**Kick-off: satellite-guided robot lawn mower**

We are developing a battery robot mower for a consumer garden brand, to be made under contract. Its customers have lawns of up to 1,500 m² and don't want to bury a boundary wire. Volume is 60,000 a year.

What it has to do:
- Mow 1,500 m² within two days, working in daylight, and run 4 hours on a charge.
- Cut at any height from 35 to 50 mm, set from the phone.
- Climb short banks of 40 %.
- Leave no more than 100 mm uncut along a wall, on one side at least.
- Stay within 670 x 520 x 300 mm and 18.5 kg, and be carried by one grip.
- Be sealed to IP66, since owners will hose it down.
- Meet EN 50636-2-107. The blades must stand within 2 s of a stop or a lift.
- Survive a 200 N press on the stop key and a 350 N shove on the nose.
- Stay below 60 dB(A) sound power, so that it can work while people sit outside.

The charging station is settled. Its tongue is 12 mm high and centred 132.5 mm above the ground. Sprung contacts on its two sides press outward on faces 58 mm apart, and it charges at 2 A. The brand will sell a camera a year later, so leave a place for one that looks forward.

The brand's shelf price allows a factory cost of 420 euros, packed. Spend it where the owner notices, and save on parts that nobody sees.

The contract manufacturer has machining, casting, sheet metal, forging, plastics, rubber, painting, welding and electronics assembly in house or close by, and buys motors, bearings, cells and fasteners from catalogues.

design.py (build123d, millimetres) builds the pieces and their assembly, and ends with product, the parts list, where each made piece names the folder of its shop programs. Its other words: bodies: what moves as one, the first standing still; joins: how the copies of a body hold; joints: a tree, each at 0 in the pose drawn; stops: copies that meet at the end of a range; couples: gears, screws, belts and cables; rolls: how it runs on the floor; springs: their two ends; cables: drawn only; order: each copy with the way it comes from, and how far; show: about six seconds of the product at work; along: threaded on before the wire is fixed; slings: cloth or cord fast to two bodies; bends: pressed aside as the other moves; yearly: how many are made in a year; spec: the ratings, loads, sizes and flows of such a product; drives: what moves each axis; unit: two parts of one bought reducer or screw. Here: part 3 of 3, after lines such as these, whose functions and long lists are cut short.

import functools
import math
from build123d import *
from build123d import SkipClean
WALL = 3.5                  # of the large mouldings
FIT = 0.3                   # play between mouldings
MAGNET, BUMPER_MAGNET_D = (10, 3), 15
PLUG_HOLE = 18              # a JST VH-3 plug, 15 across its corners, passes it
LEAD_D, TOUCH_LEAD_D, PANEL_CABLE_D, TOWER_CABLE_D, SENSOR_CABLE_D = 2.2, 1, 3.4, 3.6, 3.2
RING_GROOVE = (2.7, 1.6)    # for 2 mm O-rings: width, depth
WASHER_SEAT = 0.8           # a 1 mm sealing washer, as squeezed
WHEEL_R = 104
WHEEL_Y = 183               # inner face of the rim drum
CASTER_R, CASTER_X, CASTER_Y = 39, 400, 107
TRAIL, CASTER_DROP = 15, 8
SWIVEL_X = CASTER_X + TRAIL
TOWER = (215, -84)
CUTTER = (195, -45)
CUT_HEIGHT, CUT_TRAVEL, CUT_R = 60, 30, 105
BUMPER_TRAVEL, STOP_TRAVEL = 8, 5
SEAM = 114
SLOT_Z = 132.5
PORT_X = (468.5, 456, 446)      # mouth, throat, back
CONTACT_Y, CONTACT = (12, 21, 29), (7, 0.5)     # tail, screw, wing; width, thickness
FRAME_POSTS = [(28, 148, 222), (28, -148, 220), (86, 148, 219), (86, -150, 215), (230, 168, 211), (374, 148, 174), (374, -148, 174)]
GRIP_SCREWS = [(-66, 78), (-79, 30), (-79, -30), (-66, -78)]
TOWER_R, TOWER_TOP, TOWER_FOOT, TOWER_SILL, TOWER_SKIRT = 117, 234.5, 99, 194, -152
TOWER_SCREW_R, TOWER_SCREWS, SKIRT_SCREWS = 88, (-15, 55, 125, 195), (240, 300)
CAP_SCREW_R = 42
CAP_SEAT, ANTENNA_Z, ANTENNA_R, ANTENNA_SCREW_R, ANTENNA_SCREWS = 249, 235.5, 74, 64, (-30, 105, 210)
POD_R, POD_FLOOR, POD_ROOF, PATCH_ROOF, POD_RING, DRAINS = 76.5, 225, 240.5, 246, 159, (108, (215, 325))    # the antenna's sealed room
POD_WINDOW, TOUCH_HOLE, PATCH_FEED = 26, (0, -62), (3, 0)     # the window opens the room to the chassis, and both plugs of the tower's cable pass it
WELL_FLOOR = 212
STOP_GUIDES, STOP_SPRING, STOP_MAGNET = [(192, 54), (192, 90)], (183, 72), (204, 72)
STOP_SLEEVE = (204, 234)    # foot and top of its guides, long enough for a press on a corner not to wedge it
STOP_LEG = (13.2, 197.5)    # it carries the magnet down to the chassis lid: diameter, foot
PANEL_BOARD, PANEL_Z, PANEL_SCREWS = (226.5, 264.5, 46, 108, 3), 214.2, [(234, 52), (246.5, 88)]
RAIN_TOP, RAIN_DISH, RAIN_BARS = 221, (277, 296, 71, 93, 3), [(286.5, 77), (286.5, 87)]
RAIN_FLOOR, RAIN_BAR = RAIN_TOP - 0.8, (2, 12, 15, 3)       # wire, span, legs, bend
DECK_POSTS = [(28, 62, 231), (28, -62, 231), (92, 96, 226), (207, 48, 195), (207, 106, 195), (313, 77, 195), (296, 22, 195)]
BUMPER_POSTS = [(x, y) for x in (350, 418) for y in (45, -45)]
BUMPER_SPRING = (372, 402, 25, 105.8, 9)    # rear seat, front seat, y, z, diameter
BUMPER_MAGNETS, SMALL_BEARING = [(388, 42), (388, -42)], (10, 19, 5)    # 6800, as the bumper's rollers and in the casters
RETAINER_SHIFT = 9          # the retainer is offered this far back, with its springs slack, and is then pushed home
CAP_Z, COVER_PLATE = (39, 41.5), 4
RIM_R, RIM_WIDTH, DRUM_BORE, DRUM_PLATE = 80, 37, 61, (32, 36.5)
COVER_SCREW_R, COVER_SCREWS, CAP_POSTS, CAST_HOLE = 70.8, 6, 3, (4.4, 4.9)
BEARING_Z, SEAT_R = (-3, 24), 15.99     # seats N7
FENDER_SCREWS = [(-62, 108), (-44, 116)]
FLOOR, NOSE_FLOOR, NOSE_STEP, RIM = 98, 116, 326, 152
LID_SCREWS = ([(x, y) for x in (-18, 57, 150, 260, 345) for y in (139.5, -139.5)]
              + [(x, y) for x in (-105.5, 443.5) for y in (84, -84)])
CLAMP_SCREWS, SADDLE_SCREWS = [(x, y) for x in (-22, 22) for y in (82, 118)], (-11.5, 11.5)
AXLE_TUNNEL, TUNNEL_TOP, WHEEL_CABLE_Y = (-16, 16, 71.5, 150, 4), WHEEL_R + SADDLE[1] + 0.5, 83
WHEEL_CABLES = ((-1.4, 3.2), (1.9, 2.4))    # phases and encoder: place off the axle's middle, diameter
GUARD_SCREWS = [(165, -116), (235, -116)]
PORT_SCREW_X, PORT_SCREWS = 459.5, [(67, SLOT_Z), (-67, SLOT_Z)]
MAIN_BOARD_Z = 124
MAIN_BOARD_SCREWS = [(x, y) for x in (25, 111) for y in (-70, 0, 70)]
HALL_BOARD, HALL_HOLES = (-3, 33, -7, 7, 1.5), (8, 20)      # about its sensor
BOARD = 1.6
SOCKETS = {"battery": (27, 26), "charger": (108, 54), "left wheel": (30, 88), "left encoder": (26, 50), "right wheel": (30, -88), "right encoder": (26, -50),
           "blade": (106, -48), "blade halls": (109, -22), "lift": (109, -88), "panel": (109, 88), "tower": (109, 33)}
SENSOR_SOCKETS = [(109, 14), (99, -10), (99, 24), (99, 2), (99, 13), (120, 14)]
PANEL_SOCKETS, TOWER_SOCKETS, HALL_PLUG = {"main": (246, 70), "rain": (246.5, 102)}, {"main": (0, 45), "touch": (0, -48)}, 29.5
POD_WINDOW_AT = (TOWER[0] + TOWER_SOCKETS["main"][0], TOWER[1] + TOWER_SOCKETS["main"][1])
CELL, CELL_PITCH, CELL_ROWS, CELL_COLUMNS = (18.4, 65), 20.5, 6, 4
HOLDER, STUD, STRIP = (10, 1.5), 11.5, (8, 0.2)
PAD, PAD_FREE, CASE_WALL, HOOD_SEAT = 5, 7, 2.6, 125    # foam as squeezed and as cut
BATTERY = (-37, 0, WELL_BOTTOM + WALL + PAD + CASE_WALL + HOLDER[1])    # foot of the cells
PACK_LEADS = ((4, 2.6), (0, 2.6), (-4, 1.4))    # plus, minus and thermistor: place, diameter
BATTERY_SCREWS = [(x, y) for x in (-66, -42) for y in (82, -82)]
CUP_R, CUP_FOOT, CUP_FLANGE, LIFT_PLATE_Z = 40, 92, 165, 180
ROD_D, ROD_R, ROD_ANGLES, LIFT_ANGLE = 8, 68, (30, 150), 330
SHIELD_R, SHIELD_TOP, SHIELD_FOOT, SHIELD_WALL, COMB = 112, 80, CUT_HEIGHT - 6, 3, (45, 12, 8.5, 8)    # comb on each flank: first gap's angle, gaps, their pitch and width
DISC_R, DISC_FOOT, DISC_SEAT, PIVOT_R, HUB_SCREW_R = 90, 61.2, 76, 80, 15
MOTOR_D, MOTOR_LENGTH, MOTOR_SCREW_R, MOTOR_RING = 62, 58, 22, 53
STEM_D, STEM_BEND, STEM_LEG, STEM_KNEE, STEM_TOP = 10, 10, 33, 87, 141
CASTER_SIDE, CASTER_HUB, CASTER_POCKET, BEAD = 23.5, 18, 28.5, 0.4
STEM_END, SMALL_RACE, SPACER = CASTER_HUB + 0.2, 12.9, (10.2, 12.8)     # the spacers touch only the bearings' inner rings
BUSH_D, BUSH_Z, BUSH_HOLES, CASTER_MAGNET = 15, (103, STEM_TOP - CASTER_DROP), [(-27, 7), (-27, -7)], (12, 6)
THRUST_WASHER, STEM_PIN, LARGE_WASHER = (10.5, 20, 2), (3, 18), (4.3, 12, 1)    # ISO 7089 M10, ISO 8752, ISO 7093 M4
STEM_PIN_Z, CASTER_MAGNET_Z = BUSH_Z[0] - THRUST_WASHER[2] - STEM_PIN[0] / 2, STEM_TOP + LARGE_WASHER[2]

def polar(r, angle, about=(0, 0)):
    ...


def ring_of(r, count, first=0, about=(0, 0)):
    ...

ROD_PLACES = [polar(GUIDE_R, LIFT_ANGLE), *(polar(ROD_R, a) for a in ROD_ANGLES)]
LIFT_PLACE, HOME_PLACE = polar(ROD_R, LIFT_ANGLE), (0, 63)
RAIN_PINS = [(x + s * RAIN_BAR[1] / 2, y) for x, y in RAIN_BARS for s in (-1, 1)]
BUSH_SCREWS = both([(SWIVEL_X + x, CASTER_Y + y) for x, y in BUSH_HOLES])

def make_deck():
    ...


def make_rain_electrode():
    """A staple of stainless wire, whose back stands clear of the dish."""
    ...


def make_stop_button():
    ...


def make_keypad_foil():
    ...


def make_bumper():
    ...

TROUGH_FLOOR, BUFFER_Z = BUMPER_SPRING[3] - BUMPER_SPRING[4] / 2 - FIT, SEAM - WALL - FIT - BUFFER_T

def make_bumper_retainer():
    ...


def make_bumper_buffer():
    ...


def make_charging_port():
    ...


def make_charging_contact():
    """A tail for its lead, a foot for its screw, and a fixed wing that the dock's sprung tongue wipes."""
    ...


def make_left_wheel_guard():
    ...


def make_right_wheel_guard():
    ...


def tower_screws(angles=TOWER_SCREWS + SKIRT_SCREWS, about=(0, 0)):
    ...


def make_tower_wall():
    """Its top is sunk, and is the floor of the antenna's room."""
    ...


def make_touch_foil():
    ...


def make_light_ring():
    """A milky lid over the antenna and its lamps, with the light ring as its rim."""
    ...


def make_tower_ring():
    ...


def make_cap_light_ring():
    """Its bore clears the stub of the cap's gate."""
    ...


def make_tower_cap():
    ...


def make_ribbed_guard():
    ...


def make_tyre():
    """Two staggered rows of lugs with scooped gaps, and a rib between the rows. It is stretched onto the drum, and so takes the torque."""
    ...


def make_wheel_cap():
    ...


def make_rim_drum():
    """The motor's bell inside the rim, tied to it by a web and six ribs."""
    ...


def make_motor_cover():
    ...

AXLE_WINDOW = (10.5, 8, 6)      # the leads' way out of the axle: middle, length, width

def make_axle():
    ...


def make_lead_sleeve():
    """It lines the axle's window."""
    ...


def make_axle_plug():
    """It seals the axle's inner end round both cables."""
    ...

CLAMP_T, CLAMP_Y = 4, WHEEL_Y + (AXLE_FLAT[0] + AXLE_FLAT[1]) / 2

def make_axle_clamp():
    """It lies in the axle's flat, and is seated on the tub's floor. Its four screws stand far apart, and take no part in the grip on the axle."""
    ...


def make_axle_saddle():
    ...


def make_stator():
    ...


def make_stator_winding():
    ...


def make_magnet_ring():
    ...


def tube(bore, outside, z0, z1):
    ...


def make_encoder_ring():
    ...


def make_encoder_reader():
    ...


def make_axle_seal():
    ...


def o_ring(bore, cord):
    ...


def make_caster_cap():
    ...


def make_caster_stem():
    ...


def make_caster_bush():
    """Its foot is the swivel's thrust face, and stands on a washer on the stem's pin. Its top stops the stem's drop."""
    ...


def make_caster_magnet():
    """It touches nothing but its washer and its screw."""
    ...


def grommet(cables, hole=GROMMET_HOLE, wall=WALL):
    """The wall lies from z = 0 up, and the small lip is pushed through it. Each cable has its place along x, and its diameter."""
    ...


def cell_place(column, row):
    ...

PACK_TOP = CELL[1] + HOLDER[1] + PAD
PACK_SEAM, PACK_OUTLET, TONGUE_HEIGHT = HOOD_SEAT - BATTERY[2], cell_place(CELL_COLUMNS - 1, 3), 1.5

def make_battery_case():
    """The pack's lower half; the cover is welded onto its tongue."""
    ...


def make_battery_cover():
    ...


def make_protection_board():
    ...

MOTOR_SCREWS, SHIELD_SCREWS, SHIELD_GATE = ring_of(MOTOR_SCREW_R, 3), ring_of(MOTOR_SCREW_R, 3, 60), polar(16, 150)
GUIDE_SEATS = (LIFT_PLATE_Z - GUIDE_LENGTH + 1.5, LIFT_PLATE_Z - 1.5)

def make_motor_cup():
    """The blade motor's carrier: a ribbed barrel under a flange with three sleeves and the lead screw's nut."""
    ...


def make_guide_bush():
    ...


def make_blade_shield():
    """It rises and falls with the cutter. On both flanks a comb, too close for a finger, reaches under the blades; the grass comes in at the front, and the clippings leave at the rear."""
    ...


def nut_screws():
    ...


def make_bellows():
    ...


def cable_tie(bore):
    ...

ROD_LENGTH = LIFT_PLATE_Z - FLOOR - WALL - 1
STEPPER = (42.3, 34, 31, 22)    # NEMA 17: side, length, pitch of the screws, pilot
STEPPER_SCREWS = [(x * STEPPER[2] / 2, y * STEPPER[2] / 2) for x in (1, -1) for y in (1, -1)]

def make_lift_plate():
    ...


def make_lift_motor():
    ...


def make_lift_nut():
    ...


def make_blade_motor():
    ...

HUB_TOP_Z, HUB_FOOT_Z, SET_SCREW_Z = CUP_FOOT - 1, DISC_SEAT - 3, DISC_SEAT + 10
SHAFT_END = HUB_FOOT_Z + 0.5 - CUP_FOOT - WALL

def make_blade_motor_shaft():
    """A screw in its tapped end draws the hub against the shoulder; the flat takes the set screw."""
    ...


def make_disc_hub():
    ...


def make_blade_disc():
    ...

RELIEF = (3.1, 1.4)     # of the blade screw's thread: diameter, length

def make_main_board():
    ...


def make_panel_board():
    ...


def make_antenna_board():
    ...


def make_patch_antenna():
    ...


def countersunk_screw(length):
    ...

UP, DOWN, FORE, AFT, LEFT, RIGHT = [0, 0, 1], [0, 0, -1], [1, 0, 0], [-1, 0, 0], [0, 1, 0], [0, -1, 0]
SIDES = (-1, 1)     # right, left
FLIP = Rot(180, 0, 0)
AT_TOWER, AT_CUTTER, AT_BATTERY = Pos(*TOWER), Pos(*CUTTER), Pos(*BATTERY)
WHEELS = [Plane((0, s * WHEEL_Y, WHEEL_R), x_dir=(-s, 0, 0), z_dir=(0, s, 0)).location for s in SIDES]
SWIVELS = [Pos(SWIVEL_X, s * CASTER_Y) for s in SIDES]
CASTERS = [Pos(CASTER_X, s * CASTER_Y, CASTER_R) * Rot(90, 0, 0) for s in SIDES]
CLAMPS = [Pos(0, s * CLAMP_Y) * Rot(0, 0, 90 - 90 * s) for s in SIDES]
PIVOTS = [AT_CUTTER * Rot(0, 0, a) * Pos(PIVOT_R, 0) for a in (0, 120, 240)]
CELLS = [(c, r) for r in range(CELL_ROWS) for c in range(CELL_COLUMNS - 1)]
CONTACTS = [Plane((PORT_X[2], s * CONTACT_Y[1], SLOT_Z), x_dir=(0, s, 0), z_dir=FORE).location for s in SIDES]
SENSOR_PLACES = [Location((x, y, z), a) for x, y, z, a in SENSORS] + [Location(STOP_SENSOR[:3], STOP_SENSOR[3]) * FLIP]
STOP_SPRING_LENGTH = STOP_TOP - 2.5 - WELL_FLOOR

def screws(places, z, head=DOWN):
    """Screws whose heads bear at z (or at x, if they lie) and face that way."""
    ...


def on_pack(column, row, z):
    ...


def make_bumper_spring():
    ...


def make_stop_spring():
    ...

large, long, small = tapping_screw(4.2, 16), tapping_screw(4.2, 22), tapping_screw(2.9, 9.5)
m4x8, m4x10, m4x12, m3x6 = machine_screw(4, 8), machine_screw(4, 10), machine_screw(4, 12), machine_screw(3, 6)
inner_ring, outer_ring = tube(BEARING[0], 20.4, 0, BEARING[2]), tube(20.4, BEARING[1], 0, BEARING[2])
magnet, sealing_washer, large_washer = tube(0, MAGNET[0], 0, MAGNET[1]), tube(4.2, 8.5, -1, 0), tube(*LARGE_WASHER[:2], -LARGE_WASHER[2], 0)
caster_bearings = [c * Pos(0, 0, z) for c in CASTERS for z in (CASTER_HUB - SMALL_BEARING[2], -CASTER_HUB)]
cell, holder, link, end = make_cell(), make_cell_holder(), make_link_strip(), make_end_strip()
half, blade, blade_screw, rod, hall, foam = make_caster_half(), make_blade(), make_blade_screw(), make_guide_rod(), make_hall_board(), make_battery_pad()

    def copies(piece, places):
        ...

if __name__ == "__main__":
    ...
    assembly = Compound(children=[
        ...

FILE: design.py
        make_right_wheel_guard(),  # Right wheel guard-1
        make_left_wheel_guard(),  # Left wheel guard-1
        *copies(large, screws([(x, s * y) for s in SIDES for x, y in FENDER_SCREWS], FLOOR - WALL)),  # Wheel guard screw
        make_deck(),  # Deck-1
        *copies(sealing_washer, [Pos(x, y, z - WALL) for x, y, z in DECK_POSTS]),  # Sealing washer
        *copies(large, [screws([p], p[2] - WALL - WASHER_SEAT)[0] for p in DECK_POSTS]),  # Deck screw
        make_keypad_foil(),  # Keypad foil-1
        Pos(0, 0, PANEL_Z - BOARD) * make_panel_board(),  # Panel board-1
        *copies(small, screws(PANEL_SCREWS, PANEL_Z - BOARD)),  # Panel screw
        *copies(make_rain_electrode(), [Pos(x, y, RAIN_FLOOR) for x, y in RAIN_BARS]),  # Rain electrode
        make_stop_button(),  # Stop button-1
        Pos(*STOP_SPRING, WELL_FLOOR) * make_stop_spring(),  # Stop spring-1
        Pos(*STOP_MAGNET, STOP_LEG[1]) * magnet,  # Stop magnet-1
        *copies(large_washer, [Pos(x, y, STOP_SLEEVE[0]) for x, y in STOP_GUIDES]),  # Stop washer
        *copies(large, screws(STOP_GUIDES, STOP_SLEEVE[0] - LARGE_WASHER[2])),  # Stop screw
        AT_TOWER * make_tower_wall(),  # Tower wall-1
        AT_TOWER * Rot(0, 0, 238) * make_touch_foil(),  # Touch foil-1
        AT_TOWER * Pos(0, 0, TOWER_TOP - RING_GROOVE[1] / 2) * o_ring(POD_RING, 2),  # Tower O-ring-1
        AT_TOWER * make_light_ring(),  # Light ring-1
        AT_TOWER * make_tower_ring(),  # Tower ring-1
        AT_TOWER * make_cap_light_ring(),  # Cap light ring-1
        AT_TOWER * make_tower_cap(),  # Tower cap-1
        *copies(small, screws(ring_of(CAP_SCREW_R, 3, 30, TOWER), CAP_SEAT - WALL)),  # Tower cap screw
        *copies(sealing_washer, [Pos(x, y, TOWER_TOP - 2 * WALL) for x, y in tower_screws(TOWER_SCREWS, TOWER)]),  # Sealing washer
        *copies(long, screws(tower_screws(TOWER_SCREWS, TOWER), TOWER_TOP - 2 * WALL - WASHER_SEAT)),  # Tower screw
        *copies(large, screws(tower_screws(SKIRT_SCREWS, TOWER), TOWER_TOP - WALL)),  # Tower ring screw
        Pos(*TOWER, ANTENNA_Z) * make_antenna_board(),  # Antenna board-1
        Pos(*TOWER, ANTENNA_Z + BOARD) * make_patch_antenna(),  # Patch antenna-1
        *copies(small, screws([polar(ANTENNA_SCREW_R, a, TOWER) for a in ANTENNA_SCREWS], ANTENNA_Z + BOARD, UP)),  # Antenna board screw
        AT_TOWER * make_ribbed_guard(),  # Ribbed guard-1
        *copies(large, screws(GUARD_SCREWS, FLOOR - WALL)),  # Ribbed guard screw
        make_bumper(),  # Bumper-1
        *copies(tube(0, BUMPER_MAGNET_D, 0, MAGNET[1]), [Pos(x, y, SEAM - WALL) for x, y in BUMPER_MAGNETS]),  # Bumper magnet
        *copies(tube(*SMALL_BEARING[:2], 0, SMALL_BEARING[2]), [Pos(x, y, SEAM - WALL) for x, y in BUMPER_POSTS]),  # Bumper roller
        *copies(make_bumper_spring(), [Pos(BUMPER_SPRING[0], s * BUMPER_SPRING[2], BUMPER_SPRING[3]) * Rot(0, 90, 0) for s in SIDES]),  # Bumper spring
        make_bumper_retainer(),  # Bumper retainer-1
        Pos(0, 0, BUFFER_Z) * make_bumper_buffer(),  # Bumper buffer-1
        *copies(large, screws(BUMPER_POSTS, SEAM - 2 * WALL - FIT)),  # Retainer screw
        make_charging_port(),  # Charging port-1
        *copies(large, screws(PORT_SCREWS, PORT_SCREW_X + WALL, FORE)),  # Port screw
        *copies(make_charging_contact(), CONTACTS),  # Charging contact
        *copies(small, [place * Pos(0, 0, CONTACT[1]) for place in CONTACTS]),  # Contact screw
        *copies(make_tyre(), WHEELS),  # Tyre
        *copies(make_wheel_cap(), WHEELS),  # Wheel cap
        *copies(make_rim_drum(), WHEELS),  # Rim drum
        *copies(make_motor_cover(), WHEELS),  # Motor cover
        *copies(o_ring(2 * DRUM_BORE, 2), [w * Pos(0, 0, 0.8) for w in WHEELS]),  # Cover O-ring
        *copies(make_magnet_ring(), WHEELS),  # Hub motor magnet ring
        *copies(make_stator(), WHEELS),  # Hub motor stator
        *copies(make_stator_winding(), WHEELS),  # Hub motor winding
        *copies(make_encoder_ring(), WHEELS),  # Encoder ring
        *copies(make_encoder_reader(), WHEELS),  # Encoder reader
        *copies(make_axle(), WHEELS),  # Axle
        *copies(make_lead_sleeve(), WHEELS),  # Lead sleeve
        *copies(make_axle_plug(), WHEELS),  # Axle plug
        *copies(inner_ring, [w * Pos(0, 0, z) for w in WHEELS for z in BEARING_Z]),  # Wheel bearing inner ring
        *copies(outer_ring, [w * Pos(0, 0, z) for w in WHEELS for z in BEARING_Z]),  # Wheel bearing outer ring
        *copies(make_axle_seal(), [w * Pos(0, 0, -10.5) for w in WHEELS]),  # Axle seal
        *copies(m4x12, [w * s for w in WHEELS for s in screws(ring_of(COVER_SCREW_R, COVER_SCREWS, 15), -COVER_PLATE)]),  # Motor cover screw, thread lock
        *copies(large, [w * s for w in WHEELS for s in screws(ring_of(COVER_SCREW_R, CAP_POSTS, 30), 0)]),  # Wheel cap screw
        *copies(make_axle_clamp(), [c * Pos(0, 0, FLOOR - CLAMP_T) for c in CLAMPS]),  # Axle clamp
        *copies(make_axle_saddle(), [c * Pos(0, 0, WHEEL_R) for c in CLAMPS]),  # Axle saddle
        *copies(m4x12, [c * s for c in CLAMPS for s in screws([(x, 0) for x in SADDLE_SCREWS], FLOOR - CLAMP_T)]),  # Saddle screw, thread lock
        *copies(large, screws([(x, s * y) for s in SIDES for x, y in CLAMP_SCREWS], FLOOR - CLAMP_T)),  # Clamp screw
        *copies(make_caster_bush(), SWIVELS),  # Caster bush
        *copies(large, screws(BUSH_SCREWS, NOSE_FLOOR - WALL)),  # Bush screw
        *copies(make_caster_stem(), SWIVELS),  # Caster stem
        *copies(tube(1.8, STEM_PIN[0], -STEM_PIN[1] / 2, STEM_PIN[1] / 2), [s * Pos(0, 0, STEM_PIN_Z) * Rot(90, 0, 0) for s in SWIVELS]),  # Stem pin
        *copies(tube(*THRUST_WASHER[:2], 0, THRUST_WASHER[2]), [s * Pos(0, 0, BUSH_Z[0] - THRUST_WASHER[2]) for s in SWIVELS]),  # Thrust washer
        *copies(large_washer, [s * Pos(0, 0, CASTER_MAGNET_Z) for s in SWIVELS]),  # Drop washer
        *copies(make_caster_magnet(), [s * Pos(0, 0, CASTER_MAGNET_Z) for s in SWIVELS]),  # Caster magnet
        *copies(countersunk_screw(12), [s * Pos(0, 0, CASTER_MAGNET_Z + CASTER_MAGNET[1] - 0.5) for s in SWIVELS]),  # Caster magnet screw, thread lock
        *copies(half, [c * turn for c in CASTERS for turn in (Rot(0, 0, 0), Rot(0, 180, 0))]),  # Caster half
        *copies(make_caster_cap(), CASTERS),  # Caster cap
        *copies(tube(SMALL_BEARING[0], SMALL_RACE, 0, SMALL_BEARING[2]), caster_bearings),  # Caster bearing inner ring
        *copies(tube(SMALL_RACE, SMALL_BEARING[1], 0, SMALL_BEARING[2]), caster_bearings),  # Caster bearing outer ring
        *copies(tube(*SPACER, STEM_BEND - STEM_LEG, -CASTER_HUB), CASTERS),  # Caster spacer
        *copies(tube(*SPACER, SMALL_BEARING[2] - CASTER_HUB, CASTER_HUB - SMALL_BEARING[2]), CASTERS),  # Caster bearing spacer
        *copies(large_washer, [c * Pos(0, 0, STEM_END + LARGE_WASHER[2]) for c in CASTERS]),  # Caster washer
        *copies(m4x8, [c * Pos(0, 0, STEM_END + LARGE_WASHER[2]) for c in CASTERS]),  # Caster screw, thread lock
        *copies(cell, [AT_BATTERY * Pos(*cell_place(c, r)) * (Pos(0, 0, CELL[1]) * FLIP if r % 2 else Pos()) for c, r in CELLS]),  # Cell
        *copies(holder, [AT_BATTERY, AT_BATTERY * Pos(0, 0, CELL[1]) * FLIP]),  # Cell holder
        *copies(link, [on_pack(1, r, -STRIP[1]) for r in (0.5, 2.5, 4.5)] + [on_pack(1, r, CELL[1]) for r in (1.5, 3.5)]),  # Link strip
        *copies(end, [on_pack(1.5, r, CELL[1]) for r in (0, 5)]),  # End strip
        on_pack(3, 2.5, CELL[1] + HOLDER[1]) * make_protection_board(),  # Protection board-1
        *copies(foam, [on_pack(c, 2.5, z - (PAD_FREE - PAD) / 2) for c, z in ((1.5, -HOLDER[1] - CASE_WALL - PAD), (1, CELL[1] + HOLDER[1]))]),  # Battery pad
        AT_BATTERY * make_battery_case(),  # Battery case-1
        AT_BATTERY * make_battery_cover(),  # Battery cover-1
        AT_BATTERY * Pos(*PACK_OUTLET, PACK_TOP) * Rot(0, 0, 90) * grommet(PACK_LEADS, PLUG_HOLE, CASE_WALL),  # Battery grommet-1
        *copies(large, screws(BATTERY_SCREWS, HOOD_SEAT + WALL, UP)),  # Battery screw
        Pos(0, 0, MAIN_BOARD_Z) * make_main_board(),  # Main board-1
        *copies(large, screws(MAIN_BOARD_SCREWS, MAIN_BOARD_Z + BOARD, UP)),  # Main board screw
        *copies(hall, SENSOR_PLACES),  # Hall board
        *copies(small, [place * Pos(x, 0, BOARD) for place in SENSOR_PLACES for x in HALL_HOLES]),  # Hall board screw
        *copies(rod, [AT_CUTTER * Pos(x, y, LIFT_PLATE_Z - ROD_LENGTH) for x, y in ROD_PLACES]),  # Guide rod
        Pos(*CUTTER, LIFT_PLATE_Z) * make_lift_plate(),  # Lift plate-1
        *copies(m4x8, [AT_CUTTER * s for s in screws(ROD_PLACES, LIFT_PLATE_Z + 2, UP)]),  # Lift plate screw, thread lock
        AT_CUTTER * Pos(*LIFT_PLACE, LIFT_PLATE_Z + 2) * make_lift_motor(),  # Lift motor-1
        AT_CUTTER * Pos(*LIFT_PLACE, LIFT_PLATE_Z + 2) * tube(0, 8, -56, 19.9),  # Lead screw-1
        *copies(m3x6, [AT_CUTTER * Pos(*LIFT_PLACE) * s for s in screws(STEPPER_SCREWS, LIFT_PLATE_Z)]),  # Lift motor screw, thread lock
        AT_CUTTER * Pos(*LIFT_PLACE, CUP_FLANGE) * make_lift_nut(),  # Lead screw nut-1
        *copies(small, [AT_CUTTER * s for s in screws(nut_screws(), CUP_FLANGE - 3.5)]),  # Nut flange screw
        AT_CUTTER * make_motor_cup(),  # Motor cup-1
        *copies(make_guide_bush(), [AT_CUTTER * Pos(*ROD_PLACES[0], z) * turn for z, turn in zip(GUIDE_SEATS, (FLIP, Rot()))]),  # Guide bush
        AT_CUTTER * Pos(*HOME_PLACE, CUP_FLANGE + 1) * magnet,  # Home magnet-1
        AT_CUTTER * make_bellows(),  # Bellows-1
        AT_CUTTER * Pos(0, 0, FLOOR + 6) * cable_tie(2 * CUP_R + 11.4),  # Lower bellows tie-1
        AT_CUTTER * Pos(0, 0, CUP_FLANGE - 4.8) * cable_tie(2 * CUP_R + 2.2),  # Upper bellows tie-1
        Pos(*CUTTER, CUP_FOOT + WALL - RING_GROOVE[1] / 2) * o_ring(MOTOR_RING, 2),  # Motor O-ring-1
        Pos(*CUTTER, CUP_FOOT + WALL) * make_blade_motor(),  # Blade motor-1
        Pos(*CUTTER, CUP_FOOT + WALL) * make_blade_motor_shaft(),  # Blade motor shaft-1
        *copies(m4x10, [AT_CUTTER * s for s in screws(MOTOR_SCREWS, CUP_FOOT)]),  # Blade motor screw, thread lock
        AT_CUTTER * make_blade_shield(),  # Blade shield-1
        *copies(m4x12, [AT_CUTTER * s for s in screws(SHIELD_SCREWS, CUP_FOOT - SHIELD_WALL)]),  # Shield screw, thread lock

        AT_CUTTER * make_disc_hub(),  # Disc hub-1
        Pos(*CUTTER, HUB_FOOT_Z) * large_washer,  # Hub washer-1
        Pos(*CUTTER, HUB_FOOT_Z - LARGE_WASHER[2]) * FLIP * m4x10,  # Hub end screw, thread lock-1
        AT_CUTTER * Pos(9.5, 0, SET_SCREW_Z) * Rot(0, 90, 0) * tube(0, 4, -6, 0),  # Hub set screw, thread lock-1
        AT_CUTTER * make_blade_disc(),  # Blade disc-1
        *copies(m4x10, screws(ring_of(HUB_SCREW_R, 3, 60, CUTTER), DISC_SEAT - WALL)),  # Disc screw, thread lock
        *copies(tube(4, 5, -8, 0), [p * Pos(0, 0, DISC_FOOT) * FLIP for p in PIVOTS]),  # Disc insert
        *copies(blade, [p * Pos(0, 0, CUT_HEIGHT) for p in PIVOTS]),  # Blade
        *copies(blade_screw, [p * Pos(0, 0, DISC_FOOT) * FLIP for p in PIVOTS]),  # Blade screw
    ])


# ---------------------------------------------------------------- product
def named(piece, count, first=1):
    return [f"{piece}-{k}" for k in range(first, first + count)]


def made(name, material, finish, **more):
    return {name: {"folder": name.lower().replace(" ", "_"), "material": material, "finish": finish, **more}}


def bought(what, *names, **more):
    return {name: {"bought": what, **more} for name in names}


def thread(d, pitch, start, end, male=False):
    return {"male": male, "d": d, "pitch": pitch, "from": list(start), "to": list(end)}


def put(names, way=None, travel=40, **more):
    return {"put": [names] if isinstance(names, str) else names, **({"from": way, "travel": travel} if way else {}), **more}


def group(name, *steps):
    return {"group": name, "steps": list(steps)}


GREY, ORANGE, BLACK, GLOSS = "#6f6d6e plastic", "#ff7a14 plastic", "#232325 plastic", "#101012 plastic"
HUB_MOTOR = "frameless outer-rotor brushless hub motor 122 x 20, 27 slots, 30 magnets, 21.6 V, 3 N m, 5 N m peak"
BLADE_MOTOR = "brushless motor 62 x 58, 21.6 V 60 W, 2800 rpm, 0.2 N m, Hall sensors, sealed 8 mm shaft with shoulder and tapped end"
LIFT_MOTOR = "lead screw stepper motor 17 x 34, Tr8 x 2, 56 long, 0.26 N m"
ENCODER = "magnetic encoder ring and reader 48, bore 40, 16384 steps"
SEALED_BEARING = "ball bearing 6800-2RS, 10 x 19 x 5, stainless"
STAINLESS = {"material": "stainless steel 304", "finish": "stainless steel"}
RUBBER = {"material": "rubber EPDM", "finish": "black rubber"}
HAND = ("right", "left")

PIECES = {
    **made("Chassis tub", "PP-GF30", BLACK), **made("Chassis lid", "PP-GF30", BLACK), **made("Main gasket", "silicone", "grey rubber"),
    **made("Panel gasket", "foam", "black foam"), **made("Tower gasket", "foam", "black foam"), **made("Rain electrode", "stainless steel 304", "stainless steel"),
    **made("Frame", "ASA", GREY), **made("Handle grip", "ASA", GREY), **made("Accessory cover", "ASA", GREY), **made("Rear cover", "ASA", GREY),
    **made("Right wheel guard", "ASA", GLOSS), **made("Left wheel guard", "ASA", GLOSS), **made("Deck", "ASA", GLOSS),
    **made("Keypad foil", "PC", "#2e2e32 clear plastic", flexible=True), **made("Stop button", "ASA", "#f0403c plastic"), **made("Stop spring", "stainless steel 304", "stainless steel"),
    **made("Tower wall", "PC", "#ee5a2c plastic"), **made("Light ring", "PC", "#6a4cf0 plastic"), **made("Tower ring", "PC-ABS", "#d8d9dc paint"),
    **made("Cap light ring", "PC", "#6a8cff plastic"), **made("Tower cap", "PC", GLOSS), **made("Ribbed guard", "ASA", "#5c5a5c plastic"),
    **made("Bumper", "ASA", ORANGE), **made("Bumper spring", "stainless steel 304", "stainless steel"), **made("Bumper retainer", "PP-GF30", BLACK),
    **made("Bumper buffer", "rubber EPDM", "black rubber"),
    **made("Charging port", "ASA", "#4c4a4c plastic"), **made("Charging contact", "phosphor bronze", "nickel"),
    **made("Tyre", "rubber EPDM", "#ff7410 rubber"), **made("Wheel cap", "ASA", "#4a494c plastic"),
    **made("Rim drum", "aluminium A380", "aluminium"), **made("Motor cover", "aluminium A380", "aluminium"),
    **made("Axle", "stainless steel 303", "stainless steel"), **made("Axle clamp", "stainless steel 304", "stainless steel"), **made("Axle saddle", "aluminium 6061-T6", "aluminium"),
    **made("Caster bush", "acetal (POM)", BLACK), **made("Caster stem", "stainless steel 304", "stainless steel"),
    **made("Caster half", "ASA", "#333336 plastic"), **made("Caster cap", "ASA", "#333336 plastic"),
    **made("Cell holder", "PC-ABS V0", BLACK), **made("Battery case", "PC-ABS V0", BLACK), **made("Battery cover", "PC-ABS V0", BLACK), **made("Battery pad", "foam", "black foam"),
    **made("Link strip", "steel DC01", "nickel", flexible=True), **made("End strip", "steel DC01", "nickel", flexible=True),
    **made("Main board", "FR4", "green"), **made("Panel board", "FR4", "green"), **made("Antenna board", "FR4", "green"), **made("Hall board", "FR4", "green"),
    **made("Guide rod", "stainless steel 303", "stainless steel"), **made("Lift plate", "galvanised steel DX51D", "zinc steel"),
    **made("Motor cup", "PA6-GF30", BLACK), **made("Bellows", "rubber EPDM", "black rubber"), **made("Disc hub", "aluminium 6061-T6", "aluminium"),
    **made("Blade shield", "PP-GF30", BLACK), **made("Blade disc", "PA6-GF30", BLACK), **made("Blade", "stainless steel 420", "stainless steel"),
    **made("Blade screw", "stainless steel 304", "stainless steel", threads=[thread(4, 0.7, (0, 0, -RELIEF[1]), (0, 0, -7.5), True)]),      # fitted with thread lock
    **bought("TAPPING 4.2x16", "Lid screw", "Frame screw", "Grip screw", "Rear screw", "Wheel guard screw", "Deck screw", "Tower ring screw", "Ribbed guard screw", "Retainer screw",
             "Port screw", "Wheel cap screw", "Clamp screw", "Bush screw", "Battery screw", "Main board screw", "Stop screw", **STAINLESS),
    **bought("TAPPING 4.2x22", "Tower screw", **STAINLESS),
    **bought("TAPPING 2.9x9.5", "Panel screw", "Tower cap screw", "Antenna board screw", "Contact screw", "Hall board screw", "Nut flange screw", **STAINLESS),
    **bought("ISO7045 M4x8", "Lift plate screw, thread lock", "Caster screw, thread lock", **STAINLESS),
    **bought("ISO7045 M4x10", "Blade motor screw, thread lock", "Disc screw, thread lock", "Hub end screw, thread lock", **STAINLESS),
    **bought("ISO7045 M4x12", "Motor cover screw, thread lock", "Saddle screw, thread lock", "Shield screw, thread lock", **STAINLESS), **bought("ISO7045 M3x6", "Lift motor screw, thread lock", **STAINLESS),
    **bought("ISO10642 M4x12", "Caster magnet screw, thread lock", **STAINLESS), **bought("ISO4026 M4x6", "Hub set screw, thread lock", **STAINLESS), **bought("INSERT M4x8", "Disc insert"),
    **bought("large washer ISO7093 M4, 12 x 1, stainless", "Stop washer", "Drop washer", "Caster washer", "Hub washer", grams=0.8, **STAINLESS),
    **bought("ISO7089 M10", "Thrust washer", **STAINLESS), **bought("spring pin ISO8752 3 x 18, stainless", "Stem pin", grams=0.6, **STAINLESS),
    **bought("MAGNET 10x3", "Stop magnet", "Home magnet"), **bought("MAGNET 15x3", "Bumper magnet"),
    **bought("neodymium ring magnet N35 12 x 6 with countersunk hole, axially magnetised", "Caster magnet", material="steel", finish="nickel", grams=4),
    **bought("spacer sleeve 10.2 x 12.8 x 5, stainless", "Caster spacer", grams=1.9, **STAINLESS), **bought("spacer sleeve 10.2 x 12.8 x 26, stainless", "Caster bearing spacer", grams=9.7, **STAINLESS),
    **bought("flanged plain bush 8 x 10 x 7.5, flange 15, plastic", "Guide bush", material="acetal (POM)", finish="#e3dcae plastic", grams=0.4),
    **bought("BEARING 6002", "Wheel bearing inner ring", "Wheel bearing outer ring"),      # all bearings are 2RS, of which the seals are not drawn
    **bought(SEALED_BEARING, "Caster bearing inner ring", "Caster bearing outer ring", grams=2.5, **STAINLESS), **bought(SEALED_BEARING, "Bumper roller", grams=5, **STAINLESS),
    **bought("ORING 122x2", "Cover O-ring", material="rubber NBR"), **bought("ORING 53x2", "Motor O-ring", material="rubber NBR"),
    **bought("ORING 159x2", "Tower O-ring", material="silicone"),      # 40 Shore A, so that the thin light ring keeps it squeezed between the screws
    **bought("sealing washer 4.2 x 8.5 x 1, EPDM", "Sealing washer", grams=0.05, **RUBBER),
    **bought("rotary shaft seal 15 x 26 x 7, type A, nbr", "Axle seal", material="rubber NBR", finish="black rubber", grams=4),
    **bought(HUB_MOTOR, "Hub motor stator", material="laminated steel", finish="steel", grams=690),
    **bought(HUB_MOTOR, "Hub motor winding", material="copper", finish="copper", grams=420),
    **bought(HUB_MOTOR, "Hub motor magnet ring", material="steel", finish="nickel", grams=340),
    **bought(ENCODER, "Encoder ring", material="steel", finish="blackened steel", grams=18), **bought(ENCODER, "Encoder reader", material="PBT", finish=BLACK, grams=3),
    **bought(BLADE_MOTOR, "Blade motor", material="steel", finish="black paint", grams=760, threads=[thread(4, 0.7, (*p, 0), (*p, 8)) for p in MOTOR_SCREWS + SHIELD_SCREWS]),
    **bought(BLADE_MOTOR, "Blade motor shaft", material="steel", finish="steel", grams=38, threads=[thread(4, 0.7, (0, 0, SHAFT_END), (0, 0, SHAFT_END + 11))]),
    **bought(LIFT_MOTOR, "Lift motor", material="laminated steel", finish="black paint", grams=214, threads=[thread(3, 0.5, (*p, 0), (*p, 5)) for p in STEPPER_SCREWS]),
    **bought(LIFT_MOTOR, "Lead screw", grams=28, threads=[thread(8, 2, (0, 0, -3), (0, 0, -56), True)], **STAINLESS),
    **bought(LIFT_MOTOR, "Lead screw nut", material="brass", finish="brass", grams=14, threads=[thread(8, 2, (0, 0, -5), (0, 0, 10))]),
    **bought("lithium-ion cell 18.4 x 65, 3.6 V 3.5 Ah, nickel-plated steel can", "Cell", material="steel DC01", finish="#3c5cd8 plastic", grams=49),
    **bought("protection board with thermistor for a 6S lithium-ion battery 21.6 V 10.5 Ah, 15 A", "Protection board", material="FR4", finish="green", grams=24),
    **bought("GNSS L1/L2 stacked ceramic patch antenna 36 x 36 x 8", "Patch antenna", material="ceramic", finish="#d9cfb8 plastic", grams=34),
    **bought("self-adhesive copper foil, 50 wide", "Touch foil", material="copper", finish="copper", grams=5, flexible=True),
    **bought("sealing grommet for an 8 mm hole, 2.2 mm cable, 3.5 mm panel", "Grommet", grams=0.5, **RUBBER),
    **bought("sealing grommet for an 8 mm hole, 1 mm cable, 3.5 mm panel", "Touch grommet", grams=0.5, **RUBBER),
    **bought("sealing grommet for an 18 mm hole, cables of 3.2 and 2.4 mm, 3.5 mm panel", "Wheel grommet", grams=2.2, **RUBBER),
    **bought("sealing grommet for an 18 mm hole, cables of 2.6, 2.6 and 1.4 mm, 2.6 mm panel", "Battery grommet", grams=1.9, **RUBBER),
    **bought("two-hole sealing insert for an 8 mm bore, cables of 3.2 and 2.4 mm", "Axle plug", grams=0.6, **RUBBER),
    **bought("PVC sleeving 6.5 x 0.4", "Lead sleeve", material="PVC", finish=BLACK, grams=0.1, flexible=True),
    **bought("snap-in pressure vent 12 mm with PTFE membrane and O-ring", "Vent", material="PA6", finish=BLACK, grams=2),
    **bought("cable tie 3.6 x 370, PA66", "Lower bellows tie", "Upper bellows tie", material="PA6", finish=BLACK, grams=1.4, flexible=True),
}

# The bumper's rollers are ball bearings on posts, and both their rings are counted to the chassis
BODIES = {"chassis": ["Chassis tub-1"], "bumper": ["Bumper-1", *named("Bumper magnet", 2)],
          "stop button": ["Stop button-1", "Stop magnet-1", *named("Stop washer", 2), *named("Stop screw", 2)],
          "cutter": ["Motor cup-1", "Motor O-ring-1", "Blade motor-1", "Lead screw nut-1", "Home magnet-1", "Upper bellows tie-1", *named("Blade motor screw, thread lock", 3), *named("Nut flange screw", 2),
                     *named("Guide bush", 2), "Blade shield-1", *named("Shield screw, thread lock", 3)],
          "lead screw": ["Lead screw-1"],
          "disc": ["Blade motor shaft-1", "Disc hub-1", "Hub set screw, thread lock-1", "Hub washer-1", "Hub end screw, thread lock-1", "Blade disc-1",
                   *named("Disc screw, thread lock", 3), *named("Disc insert", 3), *named("Blade screw", 3)],
          **{f"blade {k}": [f"Blade-{k}"] for k in (1, 2, 3)}}
JOINTS = [
    {"name": "cutting height", "type": "slide", "on": "chassis", "moves": "cutter", "at": [*CUTTER, CUP_FLANGE], "axis": UP, "range": [-CUT_TRAVEL, 0]},
    {"name": "lead screw", "type": "hinge", "on": "chassis", "moves": "lead screw", "at": [*polar(ROD_R, LIFT_ANGLE, CUTTER), LIFT_PLATE_Z], "axis": UP},
    {"name": "blade disc", "type": "hinge", "on": "cutter", "moves": "disc", "at": [*CUTTER, CUP_FOOT], "axis": UP},
    *({"name": f"blade {k + 1}", "type": "hinge", "on": "disc", "moves": f"blade {k + 1}", "at": [*p, CUT_HEIGHT], "axis": UP} for k, p in enumerate(ring_of(PIVOT_R, 3, 0, CUTTER))),
    {"name": "bumper", "type": "slide", "on": "chassis", "moves": "bumper", "at": [384, 0, SEAM], "axis": FORE, "range": [-BUMPER_TRAVEL, 0]},
    {"name": "stop button", "type": "slide", "on": "chassis", "moves": "stop button", "at": [*STOP_SPRING, WELL_FLOOR], "axis": UP, "range": [-STOP_TRAVEL, 0]}]
STOPS = [{"joint": "cutting height", "at": 0, "between": ["Motor cup-1", "Lift plate-1"]}, {"joint": "cutting height", "at": -CUT_TRAVEL, "between": ["Motor cup-1", "Chassis tub-1"]},
         *({"joint": "bumper", "at": at, "between": ["Bumper-1", "Bumper roller-1"]} for at in (0, -BUMPER_TRAVEL)),
         {"joint": "stop button", "at": 0, "between": ["Stop washer-1", "Deck-1"]}, {"joint": "stop button", "at": -STOP_TRAVEL, "between": ["Stop button-1", "Deck-1"]}]
JOINS = [["Vent-1", "Chassis tub-1", "snap"], ["Accessory cover-1", "Frame-1", "snap"], ["Keypad foil-1", "Deck-1", "glue"], ["Touch foil-1", "Tower wall-1", "glue"],
         ["Stop magnet-1", "Stop button-1", "glue"], ["Home magnet-1", "Motor cup-1", "glue"], *([c, "Bumper-1", "glue"] for c in named("Bumper magnet", 2)),
         ["Battery pad-1", "Battery case-1", "glue"], ["Battery pad-2", "Battery cover-1", "glue"], ["Protection board-1", "Cell holder-2", "glue"],
         ["Battery cover-1", "Battery case-1", "weld"],         # ultrasonic; the ridge that melts is not drawn
         ["Battery grommet-1", "Battery cover-1", "press"], *([c, "Motor cup-1", "press"] for c in named("Guide bush", 2)),
         ["Patch antenna-1", "Antenna board-1", "solder"],      # by its feed pin; the adhesive tape under it is not drawn
         ["Upper bellows tie-1", "Motor cup-1", "tie"],         # it squeezes the bellows onto the cup's neck, as the lower one does onto the tub's collar
         ["Lower bellows tie-1", "Bellows-1", "clamp"], ["Bellows-1", "Chassis tub-1", "clamp"], *([c, "Chassis tub-1", "press"] for c in named("Wheel grommet", 2)),
         *([c, "Deck-1", "glue"] for c in named("Rain electrode", 2)), *([c, "Chassis tub-1", "press"] for c in named("Guide rod", 3)),      # the rods on their knurls
         *([c, "Blade disc-1", "press"] for c in named("Disc insert", 3))]      # knurled, and set with heat
for k, (_, row) in enumerate(CELLS, 1):     # resistance spot welds
    JOINS += [[f"Cell-{k}", f"Link strip-{row // 2 + 1}", "weld"],
              [f"Cell-{k}", f"End strip-{row // 5 + 1}" if row in (0, 5) else f"Link strip-{(row + 7) // 2}", "weld"]]
SUBASSEMBLIES = []
for n, (hand, s) in enumerate(zip(HAND, SIDES), 1):
    inboard, outboard, a, b = [0, -s, 0], [0, s, 0], 2 * n - 1, 2 * n
    cover_screws, cap_screws = named("Motor cover screw, thread lock", COVER_SCREWS, COVER_SCREWS * (n - 1) + 1), named("Wheel cap screw", CAP_POSTS, CAP_POSTS * (n - 1) + 1)
    BODIES[f"{hand} wheel"] = [f"{piece}-{n}" for piece in ("Rim drum", "Tyre", "Wheel cap", "Motor cover", "Cover O-ring", "Hub motor magnet ring", "Encoder ring", "Axle seal")] \
        + named("Wheel bearing outer ring", 2, a) + cover_screws + cap_screws
    BODIES[f"{hand} caster"] = [f"{piece}-{n}" for piece in ("Caster stem", "Stem pin", "Thrust washer", "Drop washer", "Caster magnet", "Caster magnet screw, thread lock", "Caster spacer",
                                                             "Caster bearing spacer", "Caster washer", "Caster screw, thread lock")] + named("Caster bearing inner ring", 2, a)
    BODIES[f"{hand} caster wheel"] = [*named("Caster half", 2, a), *named("Caster bearing outer ring", 2, a), f"Caster cap-{n}"]
    JOINTS += [{"name": f"{hand} wheel", "type": "hinge", "on": "chassis", "moves": f"{hand} wheel", "at": [0, s * WHEEL_Y, WHEEL_R], "axis": [0, 1, 0]},
               {"name": f"{hand} caster", "type": "turn-slide", "on": "chassis", "moves": f"{hand} caster", "at": [SWIVEL_X, s * CASTER_Y, NOSE_FLOOR], "axis": UP,
                "range": [-CASTER_DROP, 0], "lifted": True},
               {"name": f"{hand} caster wheel", "type": "hinge", "on": f"{hand} caster", "moves": f"{hand} caster wheel", "at": [CASTER_X, s * CASTER_Y, CASTER_R], "axis": [0, 1, 0]}]
    STOPS += [{"joint": f"{hand} caster.slide", "at": 0, "between": [f"Thrust washer-{n}", f"Caster bush-{n}"]},
              {"joint": f"{hand} caster.slide", "at": -CASTER_DROP, "between": [f"Drop washer-{n}", f"Caster bush-{n}"]}]
    JOINS += [[f"Tyre-{n}", f"Rim drum-{n}", "press"], [f"Hub motor magnet ring-{n}", f"Rim drum-{n}", "glue"], [f"Encoder ring-{n}", f"Rim drum-{n}", "glue"],
              [f"Hub motor stator-{n}", f"Axle-{n}", "press"], [f"Lead sleeve-{n}", f"Axle-{n}", "glue"], [f"Encoder reader-{n}", f"Hub motor stator-{n}", "glue"], [f"Axle seal-{n}", f"Motor cover-{n}", "press"],
              [f"Wheel bearing outer ring-{a}", f"Motor cover-{n}", "press"], [f"Wheel bearing outer ring-{b}", f"Rim drum-{n}", "press"],
              [f"Axle plug-{n}", f"Axle-{n}", "press"],
              [f"Caster half-{a}", f"Caster half-{b}", "weld"],      # ultrasonic; the ridge that melts is not drawn
              [f"Caster cap-{n}", f"Caster half-{a}", "snap"],
              [f"Caster spacer-{n}", f"Caster stem-{n}", "glue"],    # retaining compound; it lies against the stem's bend
              [f"Stem pin-{n}", f"Caster stem-{n}", "press"], *([f"Caster bearing outer ring-{k}", f"Caster half-{k}", "press"] for k in (a, b))]
    SUBASSEMBLIES += [
        group(f"{hand} stator", put(f"Axle-{n}"), put(f"Lead sleeve-{n}", DOWN), put([f"Hub motor stator-{n}", f"Hub motor winding-{n}"], outboard), put(f"Encoder reader-{n}", outboard),
              put(f"Axle plug-{n}", inboard)),
        group(f"{hand} cover", put(f"Motor cover-{n}"), put([f"Wheel bearing inner ring-{a}", f"Wheel bearing outer ring-{a}"], outboard), put(f"Axle seal-{n}", inboard),
              put(f"Cover O-ring-{n}", outboard)),
        group(f"{hand} hub motor", put(f"Rim drum-{n}"), put([f"Wheel bearing inner ring-{b}", f"Wheel bearing outer ring-{b}"], inboard, 50), put(f"Encoder ring-{n}", inboard, 50),
              put(f"Hub motor magnet ring-{n}", inboard, 50), put(f"@{hand} stator", inboard, 60), put(f"@{hand} cover", inboard, 110), put(cover_screws, inboard),
              put(f"Tyre-{n}", outboard, 60), put(f"Wheel cap-{n}", outboard, 50), put(cap_screws, inboard),
              put(f"Axle saddle-{n}", UP), put(f"Axle clamp-{n}", DOWN), put(named("Saddle screw, thread lock", 2, a), DOWN)),
        group(f"{hand} ball", put(f"Caster half-{a}"), put(f"Caster half-{b}", LEFT), put(f"Caster bearing spacer-{n}", LEFT),
              *(put([f"Caster bearing inner ring-{k}", f"Caster bearing outer ring-{k}"], way) for k, way in ((a, RIGHT), (b, LEFT)))),
        group(f"{hand} caster", put(f"Caster stem-{n}"), put(f"Stem pin-{n}", RIGHT), put(f"Caster spacer-{n}", RIGHT, 60), put(f"Thrust washer-{n}", UP, 50), put(f"Caster bush-{n}", UP, 50),
              put(f"Drop washer-{n}", UP), put(f"Caster magnet-{n}", UP), put(f"Caster magnet screw, thread lock-{n}", UP))]

# For service the rear cover, the disc with its shield and the ribbed guard come off; then the lid's screws free the whole top in one, over battery, boards and cutter.
# The battery is a closed pack on one plug and four screws. A hub motor comes with its grommet and plugs on its leads, and is held by four screws.
ORDER = SUBASSEMBLIES + [
    group("cells", put("Cell holder-1"), put(named("Cell", len(CELLS)), UP), put("Cell holder-2", UP), put(named("Link strip", 3), DOWN), put(named("Link strip", 2, 4) + named("End strip", 2), UP),
          put("Protection board-1", UP)),
    group("battery", put("Battery case-1"), put("@cells", UP, 70), put("Battery pad-2", UP), put("Battery cover-1", UP), put("Battery grommet-1", UP), put("Battery pad-1", DOWN)),
    group("cutter", put("Motor cup-1"), put("Guide bush-1", DOWN, 70), put("Guide bush-2", UP), put("Motor O-ring-1", UP, 110), put(["Blade motor-1", "Blade motor shaft-1"], UP, 120),
          put(named("Blade motor screw, thread lock", 3), DOWN), put("Home magnet-1", UP),
          put("Lead screw nut-1", DOWN, 100), put(named("Nut flange screw", 2), DOWN, 100), put("Bellows-1", DOWN, 100), put("Upper bellows tie-1", in_place="tied")),
    group("lift", put("Lift plate-1"), put(["Lift motor-1", "Lead screw-1"], UP, 70), put(named("Lift motor screw, thread lock", 4), DOWN, 70)),
    group("port", put("Charging port-1"), put(named("Charging contact", 2), FORE), put(named("Contact screw", 2), FORE)),
    group("bumper", put("Bumper-1"), put(named("Bumper magnet", 2), UP)),
    group("retainer", put("Bumper retainer-1"), put(["Bumper buffer-1", *named("Bumper spring", 2)], UP)),
    group("tower top", put("Tower ring-1"), put("Cap light ring-1", UP), put("Tower cap-1", UP), put(named("Tower cap screw", 3), DOWN)),
    group("tower wall", put("Tower wall-1"), put("Touch foil-1", LEFT, 250), put("Touch grommet-1", UP)),
    group("antenna", put("Antenna board-1"), put("Patch antenna-1", UP)),
    group("stop button", put("Stop button-1"), put("Stop magnet-1", DOWN)),
    group("deck", put("Deck-1"), put(named("Rain electrode", 2), UP), put("Keypad foil-1", UP), put("Stop spring-1", UP, 50), put("@stop button", UP, 70), put(named("Stop washer", 2), DOWN),
          put(named("Stop screw", 2), DOWN), put("Panel board-1", DOWN), put(named("Panel screw", 2), DOWN)),
    group("lid", put("Chassis lid-1"), put("Hall board-6", DOWN), put(named("Hall board screw", 2, 11), DOWN, 50), put(["Panel gasket-1", "Tower gasket-1"], UP, 60),
          put("@tower wall", UP, 160), put("@antenna", UP), put(named("Antenna board screw", 3), UP),
          put("Tower O-ring-1", UP), put("Light ring-1", UP), put("@tower top", UP), put(named("Sealing washer", len(DECK_POSTS + list(TOWER_SCREWS))), DOWN, 160),
          put(named("Tower screw", 4) + named("Tower ring screw", 2), DOWN, 160), put("@deck", UP, 90), put(named("Deck screw", len(DECK_POSTS)), DOWN, 110)),
    group("frame", put("Frame-1"), put("Handle grip-1", DOWN, 200), put(named("Grip screw", len(GRIP_SCREWS)), DOWN, 200), put("Accessory cover-1", UP)),
    group("disc", put("Blade disc-1"), put(named("Disc insert", 3), DOWN), put(named("Blade", 3), DOWN), put(named("Blade screw", 3), DOWN)),
    put("Chassis tub-1"), put("Vent-1", DOWN, 60), put(named("Grommet", 2), FORE), put(named("Guide rod", 3), UP, 80),
    put(named("Hall board", 5), UP), put(named("Hall board screw", 10), UP, 50), put("@cutter", UP, 120), put("Lower bellows tie-1", in_place="tied"),
    put("@lift", UP, 70), put(named("Lift plate screw, thread lock", 3), UP, 50),
    put(["Right wheel guard-1", "Left wheel guard-1"], DOWN, 160), put(named("Wheel guard screw", 4), DOWN, 50),
    put(named("Wheel grommet", 2), DOWN, 70), put(["@right hub motor", "@left hub motor"], DOWN, 160), put(named("Clamp screw", 8), DOWN, 120),
    put(["@right caster", "@left caster"], DOWN, 90), put(named("Bush screw", 4), DOWN, 120),
    put(["@right ball", "@left ball"], RIGHT, 60), put(named("Caster washer", 2), RIGHT), put(named("Caster screw, thread lock", 2), RIGHT), put(named("Caster cap", 2), RIGHT),
    put("@port", FORE), put(named("Port screw", 2), FORE),
    put("@battery", UP, 100), put(named("Battery screw", 4), UP, 50),
    put("Main board-1", UP, 100), put(named("Main board screw", 6), UP, 110), put("Main gasket-1", UP, 90), put("@lid", UP, 140), put(named("Lid screw", len(LID_SCREWS)), DOWN, 60),
    put(named("Bumper roller", 4), DOWN, 120), put("@bumper", DOWN, 130), put("@retainer", path=[[0, 0, -0.5], [-RETAINER_SHIFT, 0, 0], [0, 0, -120]]), put(named("Retainer screw", 4), DOWN, 120),
    put("Ribbed guard-1", DOWN, 120), put(named("Ribbed guard screw", 2), DOWN, 120), put("Rear cover-1", AFT, 50), put(named("Rear screw", 2), AFT),
    put("@frame", UP, 220), put(named("Frame screw", len(FRAME_POSTS)), DOWN, 180),
    put("Blade shield-1", DOWN, 100), put(named("Shield screw, thread lock", 3), DOWN, 100),
    put("Disc hub-1", DOWN), put("Hub washer-1", DOWN), put("Hub end screw, thread lock-1", DOWN), put("Hub set screw, thread lock-1", FORE, 20),
    put("@disc", DOWN, 80), put(named("Disc screw, thread lock", 3), DOWN)]


# ---------------------------------------------------------------- harness
def run(d, corners):
    """Points and directions along straight runs that are joined by round bends."""
    corners = [Vector(*p) for p in corners]
    ways = [(b - a).normalized() for a, b in zip(corners, corners[1:])]
    points = [(corners[0], ways[0])]
    for p, before, after in zip(corners[1:], ways, ways[1:]):
        angle, radius = math.radians(before.get_angle(after)), 3.4 * d
        reach, middle = radius * math.tan(angle / 2), (before + after).normalized()
        points += [(p - before * reach, before), (p + (after - before).normalized() * radius * (1 / math.cos(angle / 2) - 1), middle), (p + after * reach, after)]
    return [[[round(v, 2) for v in p], [round(v, 3) for v in way]] for p, way in points + [(corners[-1], ways[-1])]]


def cable(d, colour, *corners, then=()):
    """A cable on the chassis; then: its corners on the cutter, beyond a free loop."""
    through = [["chassis", *p] for p in run(d, corners)] + [["cutter", *p] for p in (run(d, then) if then else ())]
    return {"d": d, "finish": f"{colour} rubber", "through": through}


def plug(at, height, aside=0, tall=7):
    """The first two corners of a cable that rises from a socket of the main board."""
    x, y = SOCKETS.get(at, at)
    return (x, y + aside, MAIN_BOARD_Z + BOARD + tall), (x, y + aside, height)


def on(place, *corners):
    return [tuple((place * Pos(*p)).position) for p in corners]


GH, GH_SIDE, VH = 4.2, (3, 2.2), 10     # heights of the sockets; a lying one's mouth lies this far from its middle and over its board. Each cable leaves straight for the length of its plug.
PROTECTION_Z, MOTOR_TOP = CELL[1] + HOLDER[1], CUP_FOOT + WALL + MOTOR_LENGTH
PANEL_PLUG, TOWER_PLUG, STEPPER_PLUG = PANEL_Z - BOARD - GH, ANTENNA_Z - GH, (CUTTER[0] + LIFT_PLACE[0], CUTTER[1] + LIFT_PLACE[1] + STEPPER[0] / 2 + 5, LIFT_PLATE_Z + 30.5)
HALL_LEAD = [(HALL_PLUG + x, 0, BOARD + GH_SIDE[1]) for x in (GH_SIDE[0] + 17, GH_SIDE[0])]
CABLES = [
    *(cable(d, colour, *plug("battery", 165, aside, VH), *on(AT_BATTERY * Pos(*PACK_OUTLET), (0, aside, 165 - BATTERY[2]), (0, aside, PROTECTION_Z + BOARD)))
      for (aside, d), colour in zip(PACK_LEADS, ("red", "black", "white"))),
    *(cable(2.4, colour, *on(on_pack(3, row, CELL[1]), (0, s * 3.5, STRIP[1] + 1.2), (0, -s * 8, HOLDER[1] + BOARD + 1.3))) for row, s, colour in zip((0, 5), SIDES, ("red", "black"))),
    cable(4.5, "black", *plug("blade", 151, tall=VH), (133, -52, 173), (133, -52, 186), then=((188, -52, 186), (188, -52, MOTOR_TOP))),
    cable(3, "grey", *plug("blade halls", 146), (136, -40, 170), (136, -40, 186), then=((188, -40, 186), (188, -40, MOTOR_TOP))),
    cable(3, "black", *plug("lift", 148), (138, -100, 168), *((x, y, STEPPER_PLUG[2]) for x, y in ((138, -100), (226, -100), (226, -38), (STEPPER_PLUG[0], -38))), STEPPER_PLUG),
    cable(PANEL_CABLE_D, "black", *plug("panel", 165), (*PANEL_SOCKETS["main"], 165), (*PANEL_SOCKETS["main"], PANEL_PLUG)),
    cable(TOWER_CABLE_D, "black", *plug("tower", 162), (222, 50, 162), (222, 7, 162), (222, 7, 205), (*POD_WINDOW_AT, 205), (*POD_WINDOW_AT, TOWER_PLUG)),
    cable(TOUCH_LEAD_D, "white", *on(AT_TOWER, (0, -113.8, 172), (0, -112.5, 214), (*TOUCH_HOLE, 214), (*TOUCH_HOLE, ANTENNA_Z - GH_SIDE[1]), (0, TOWER_SOCKETS["touch"][1] - GH_SIDE[0], ANTENNA_Z - GH_SIDE[1]))),
    cable(SENSOR_CABLE_D, "grey", *plug(SENSOR_SOCKETS[5], 168), (128, 62, 168), *on(SENSOR_PLACES[5], *HALL_LEAD)),
    cable(SENSOR_CABLE_D, "grey", *plug(SENSOR_SOCKETS[4], 160), (*on(SENSOR_PLACES[4], HALL_LEAD[0])[0][:2], 160), *on(SENSOR_PLACES[4], *HALL_LEAD)),
    *(cable(1.2, "white", (*leg, RAIN_FLOOR + RAIN_BAR[3] - RAIN_BAR[2]), (*leg, z), *((PANEL_SOCKETS["rain"][0] + s * 0.65, PANEL_SOCKETS["rain"][1], h) for h in (z, PANEL_PLUG)))
      for leg, s, z in zip(RAIN_PINS[::2], SIDES, (196, 199))),
    *(cable(LEAD_D, colour, *plug("charger", 150, 2 * s, VH), (300, 56 + 2 * s, 150), (400, s * CONTACT_Y[0], SLOT_Z), (PORT_X[2] - 8, s * CONTACT_Y[0], SLOT_Z)) for s, colour in zip(SIDES, ("red", "black")))]
# inside the pack, the taps of the three lower link strips rise through the holders' empty pockets to the protection board; so does the lead of its thermistor, which lies on a cell
CABLES += [*(cable(1, "orange", *on(on_pack(3, row, 0), (-17.5, 0, -0.7), (0, 0, -0.7), (0, 0, PROTECTION_Z))) for row in (1, 2, 4)),
           *(cable(1, "orange", *on(on_pack(3, row, CELL[1]), (-17.5, 0, 0.7), (-6, 0, 1))) for row in (2, 3)),
           cable(1, "white", *on(on_pack(3, 3, 0), (-11, 0, 32), (0, 0, 48), (0, 0, PROTECTION_Z)))]
for k, (socket, place) in enumerate(zip(SENSOR_SOCKETS[:4], SENSOR_PLACES)):
    lane, height = 47 - 3.3 * k, min(157.6, 161.5 - 4 * k)
    CABLES.append(cable(SENSOR_CABLE_D, "grey", *plug(socket, height), (130, lane, height), (310, lane, height), *on(place, *HALL_LEAD)))
for hand, s, wheel in zip(HAND, SIDES, WHEELS):
    (low, _), (high, _), window = *WHEEL_CABLES, AXLE_WINDOW[0]
    CABLES += [*(cable(d, colour, *plug(f"{hand} {to}", z, tall=tall), (0, s * (WHEEL_CABLE_Y + aside), z), (0, s * (WHEEL_CABLE_Y + aside), WHEEL_R + aside), *on(wheel, (0, aside, 0)))
                 for (aside, d), colour, to, z, tall in zip(WHEEL_CABLES, ("black", "grey"), ("wheel", "encoder"), (154, 162), (VH, 7))),
               *(cable(1.2, colour, *on(wheel, (x, low, 0), (x, low, window - 1), (x, -24, window - 1), (x, -29, 4.9), (x, -35, 4.9))) for x, colour in ((-1.3, "yellow"), (0, "green"), (1.3, "blue"))),
               cable(1.2, "grey", *on(wheel, (0, high, 0), (0, high, window + 1), (0, -15, window + 1), (15.5, -15.5, window + 1), (15.5, -15.5, 23), (26, -6, 23)))]

product = {
    "name": "Robotic lawn mower with satellite guidance",
    "yearly": 60000,
    "pieces": PIECES, "bodies": BODIES, "joins": JOINS, "joints": JOINTS, "stops": STOPS,
    "couples": [{"follows": "lead screw", "drive": "cutting height", "ratio": -180, "between": ["Lead screw-1", "Lead screw nut-1"], "unit": True}],
    "drives": [*({"joint": f"{hand} wheel", "by": [f"Hub motor stator-{n}", f"Hub motor magnet ring-{n}"], "rated": 3, "peak": 5, "speed": 220} for n, hand in enumerate(HAND, 1)),
               {"joint": "blade disc", "by": ["Blade motor-1", "Blade motor shaft-1"], "rated": 0.2, "peak": 0.4, "speed": 16800},
               {"joint": "cutting height", "by": ["Lift motor-1", "Lead screw-1"], "rated": 60, "peak": 120, "speed": 4}],
    "rolls": {"along": FORE, "wheels": [["right wheel", "Tyre-1"], ["left wheel", "Tyre-2"], ["right caster wheel", "Caster half-1", "Caster half-2"], ["left caster wheel", "Caster half-3", "Caster half-4"]]},
    "springs": [{"copy": "Stop spring-1", "from": ["chassis", [*STOP_SPRING, WELL_FLOOR]], "to": ["stop button", [*STOP_SPRING, WELL_FLOOR + STOP_SPRING_LENGTH]]},
                *({"copy": f"Bumper spring-{n}", "from": ["chassis", [BUMPER_SPRING[0], s * BUMPER_SPRING[2], BUMPER_SPRING[3]]],
                   "to": ["bumper", [BUMPER_SPRING[1], s * BUMPER_SPRING[2], BUMPER_SPRING[3]]]} for n, s in enumerate(SIDES, 1))],
    "slings": [["Bellows-1", "chassis", "cutter"]],      # a rubber boot that folds; it does not end the travel
    "bends": [["Bumper buffer-1", "Bumper-1"]],
    # Rails: 21.6 V (18 to 25.2) from the closed 6S3P pack, through its protection board, which watches each group and a thermistor, a 10 A fuse and the main switch, a MOSFET.
    #   The power key or the dock turns it on, and the controller holds it on until the key is held down; off, nothing on the boards is live.
    #   The dock charges at 25.2 V, 2 A, through the nose contacts, a 4 A fuse and a diode. Step-down converters on the main board give 12 V 0.5 A (gate drive) and 5 V 3 A (tower,
    #   blade Hall sensors); 3.3 V 1 A feeds logic, panel and sensors.
    # Hub motors, 3.3 A peak, and blade motor, 5.8 A peak: a 6.5 A three-phase bridge each, with its own current limit. Each wheel's phase cable and SPI encoder cable run through its
    #   hollow axle; the blade motor's phase and Hall cables loop through the lift plate.
    # Blade brake: whenever the blade is not told to run, also without supply, three diodes and a MOSFET put the motor on a 2.7 ohm resistor: 6 A at first.
    #   The diodes cannot brake the last turns. A relay does, whose contacts are closed at rest: the run signal opens it before a start, and the coasting motor holds it open through the diodes.
    #   By a seventh of the speed its current has dropped, and it closes and shorts the phases, also with the controller dead. The 2 s are to be tested so.
    # Height motor, 0.6 A, and half of that at standstill: stepper driver, four-core cable. Stop, home, two bumper and two caster sensors: a controller input and a three-core lead each.
    # A lifted rear is told by the motion sensor, with no switch of its own
    # Stop button: any press, or a broken lead, clears a latch on the main board. Gates then cut the drive of the blade and the stepper, and short the hub motors' phases, which brakes them.
    #   Only the OK key, with the controller's consent, sets the latch again.
    # Panel cable: keys, display, rain electrodes. Tower cable: RTK receiver, compass, barometer, lamps, touch foil. The base's corrections come by an 868 MHz radio in the tower.
    #   Wi-Fi and Bluetooth are on the main board; there is no 4G modem
    # Each cable ends in a keyed plug or a soldered joint. These, and the slack that lets the top be lifted, are not drawn
    "cables": CABLES,
    "order": ORDER,
    "show": [{"move": {"cutting height": -CUT_TRAVEL, "blade disc": 720}, "seconds": 1.5},
             {"move": {"roll": 700, "blade disc": 3600}, "seconds": 2, "steady": True},
             {"move": {"bumper": -BUMPER_TRAVEL, "blade disc": 3960}, "seconds": 0.3},
             {"move": {"bumper": 0, "right caster.turn": 180, "left caster.turn": 180, "roll": 400, "blade disc": 5040}, "seconds": 1.2},
             {"move": {"stop button": -STOP_TRAVEL, "cutting height": 0}, "seconds": 1}],
    "spec": {"size": [603, 468, 264], "grams": 16600, "volts": 21.6, "watts": 41, "run_hours": 4, "ip": 66, "use": "outdoor, wet", "rpm": 2800,
             "loads": [*({"joint": f"{hand} wheel", "newton_metres": 5} for hand in HAND), {"on": "Handle grip-1", "newtons": 165, "way": UP},
                       {"on": "Stop button-1", "newtons": 200, "way": DOWN}, {"on": "Bumper-1", "newtons": 350, "way": AFT}]},
}
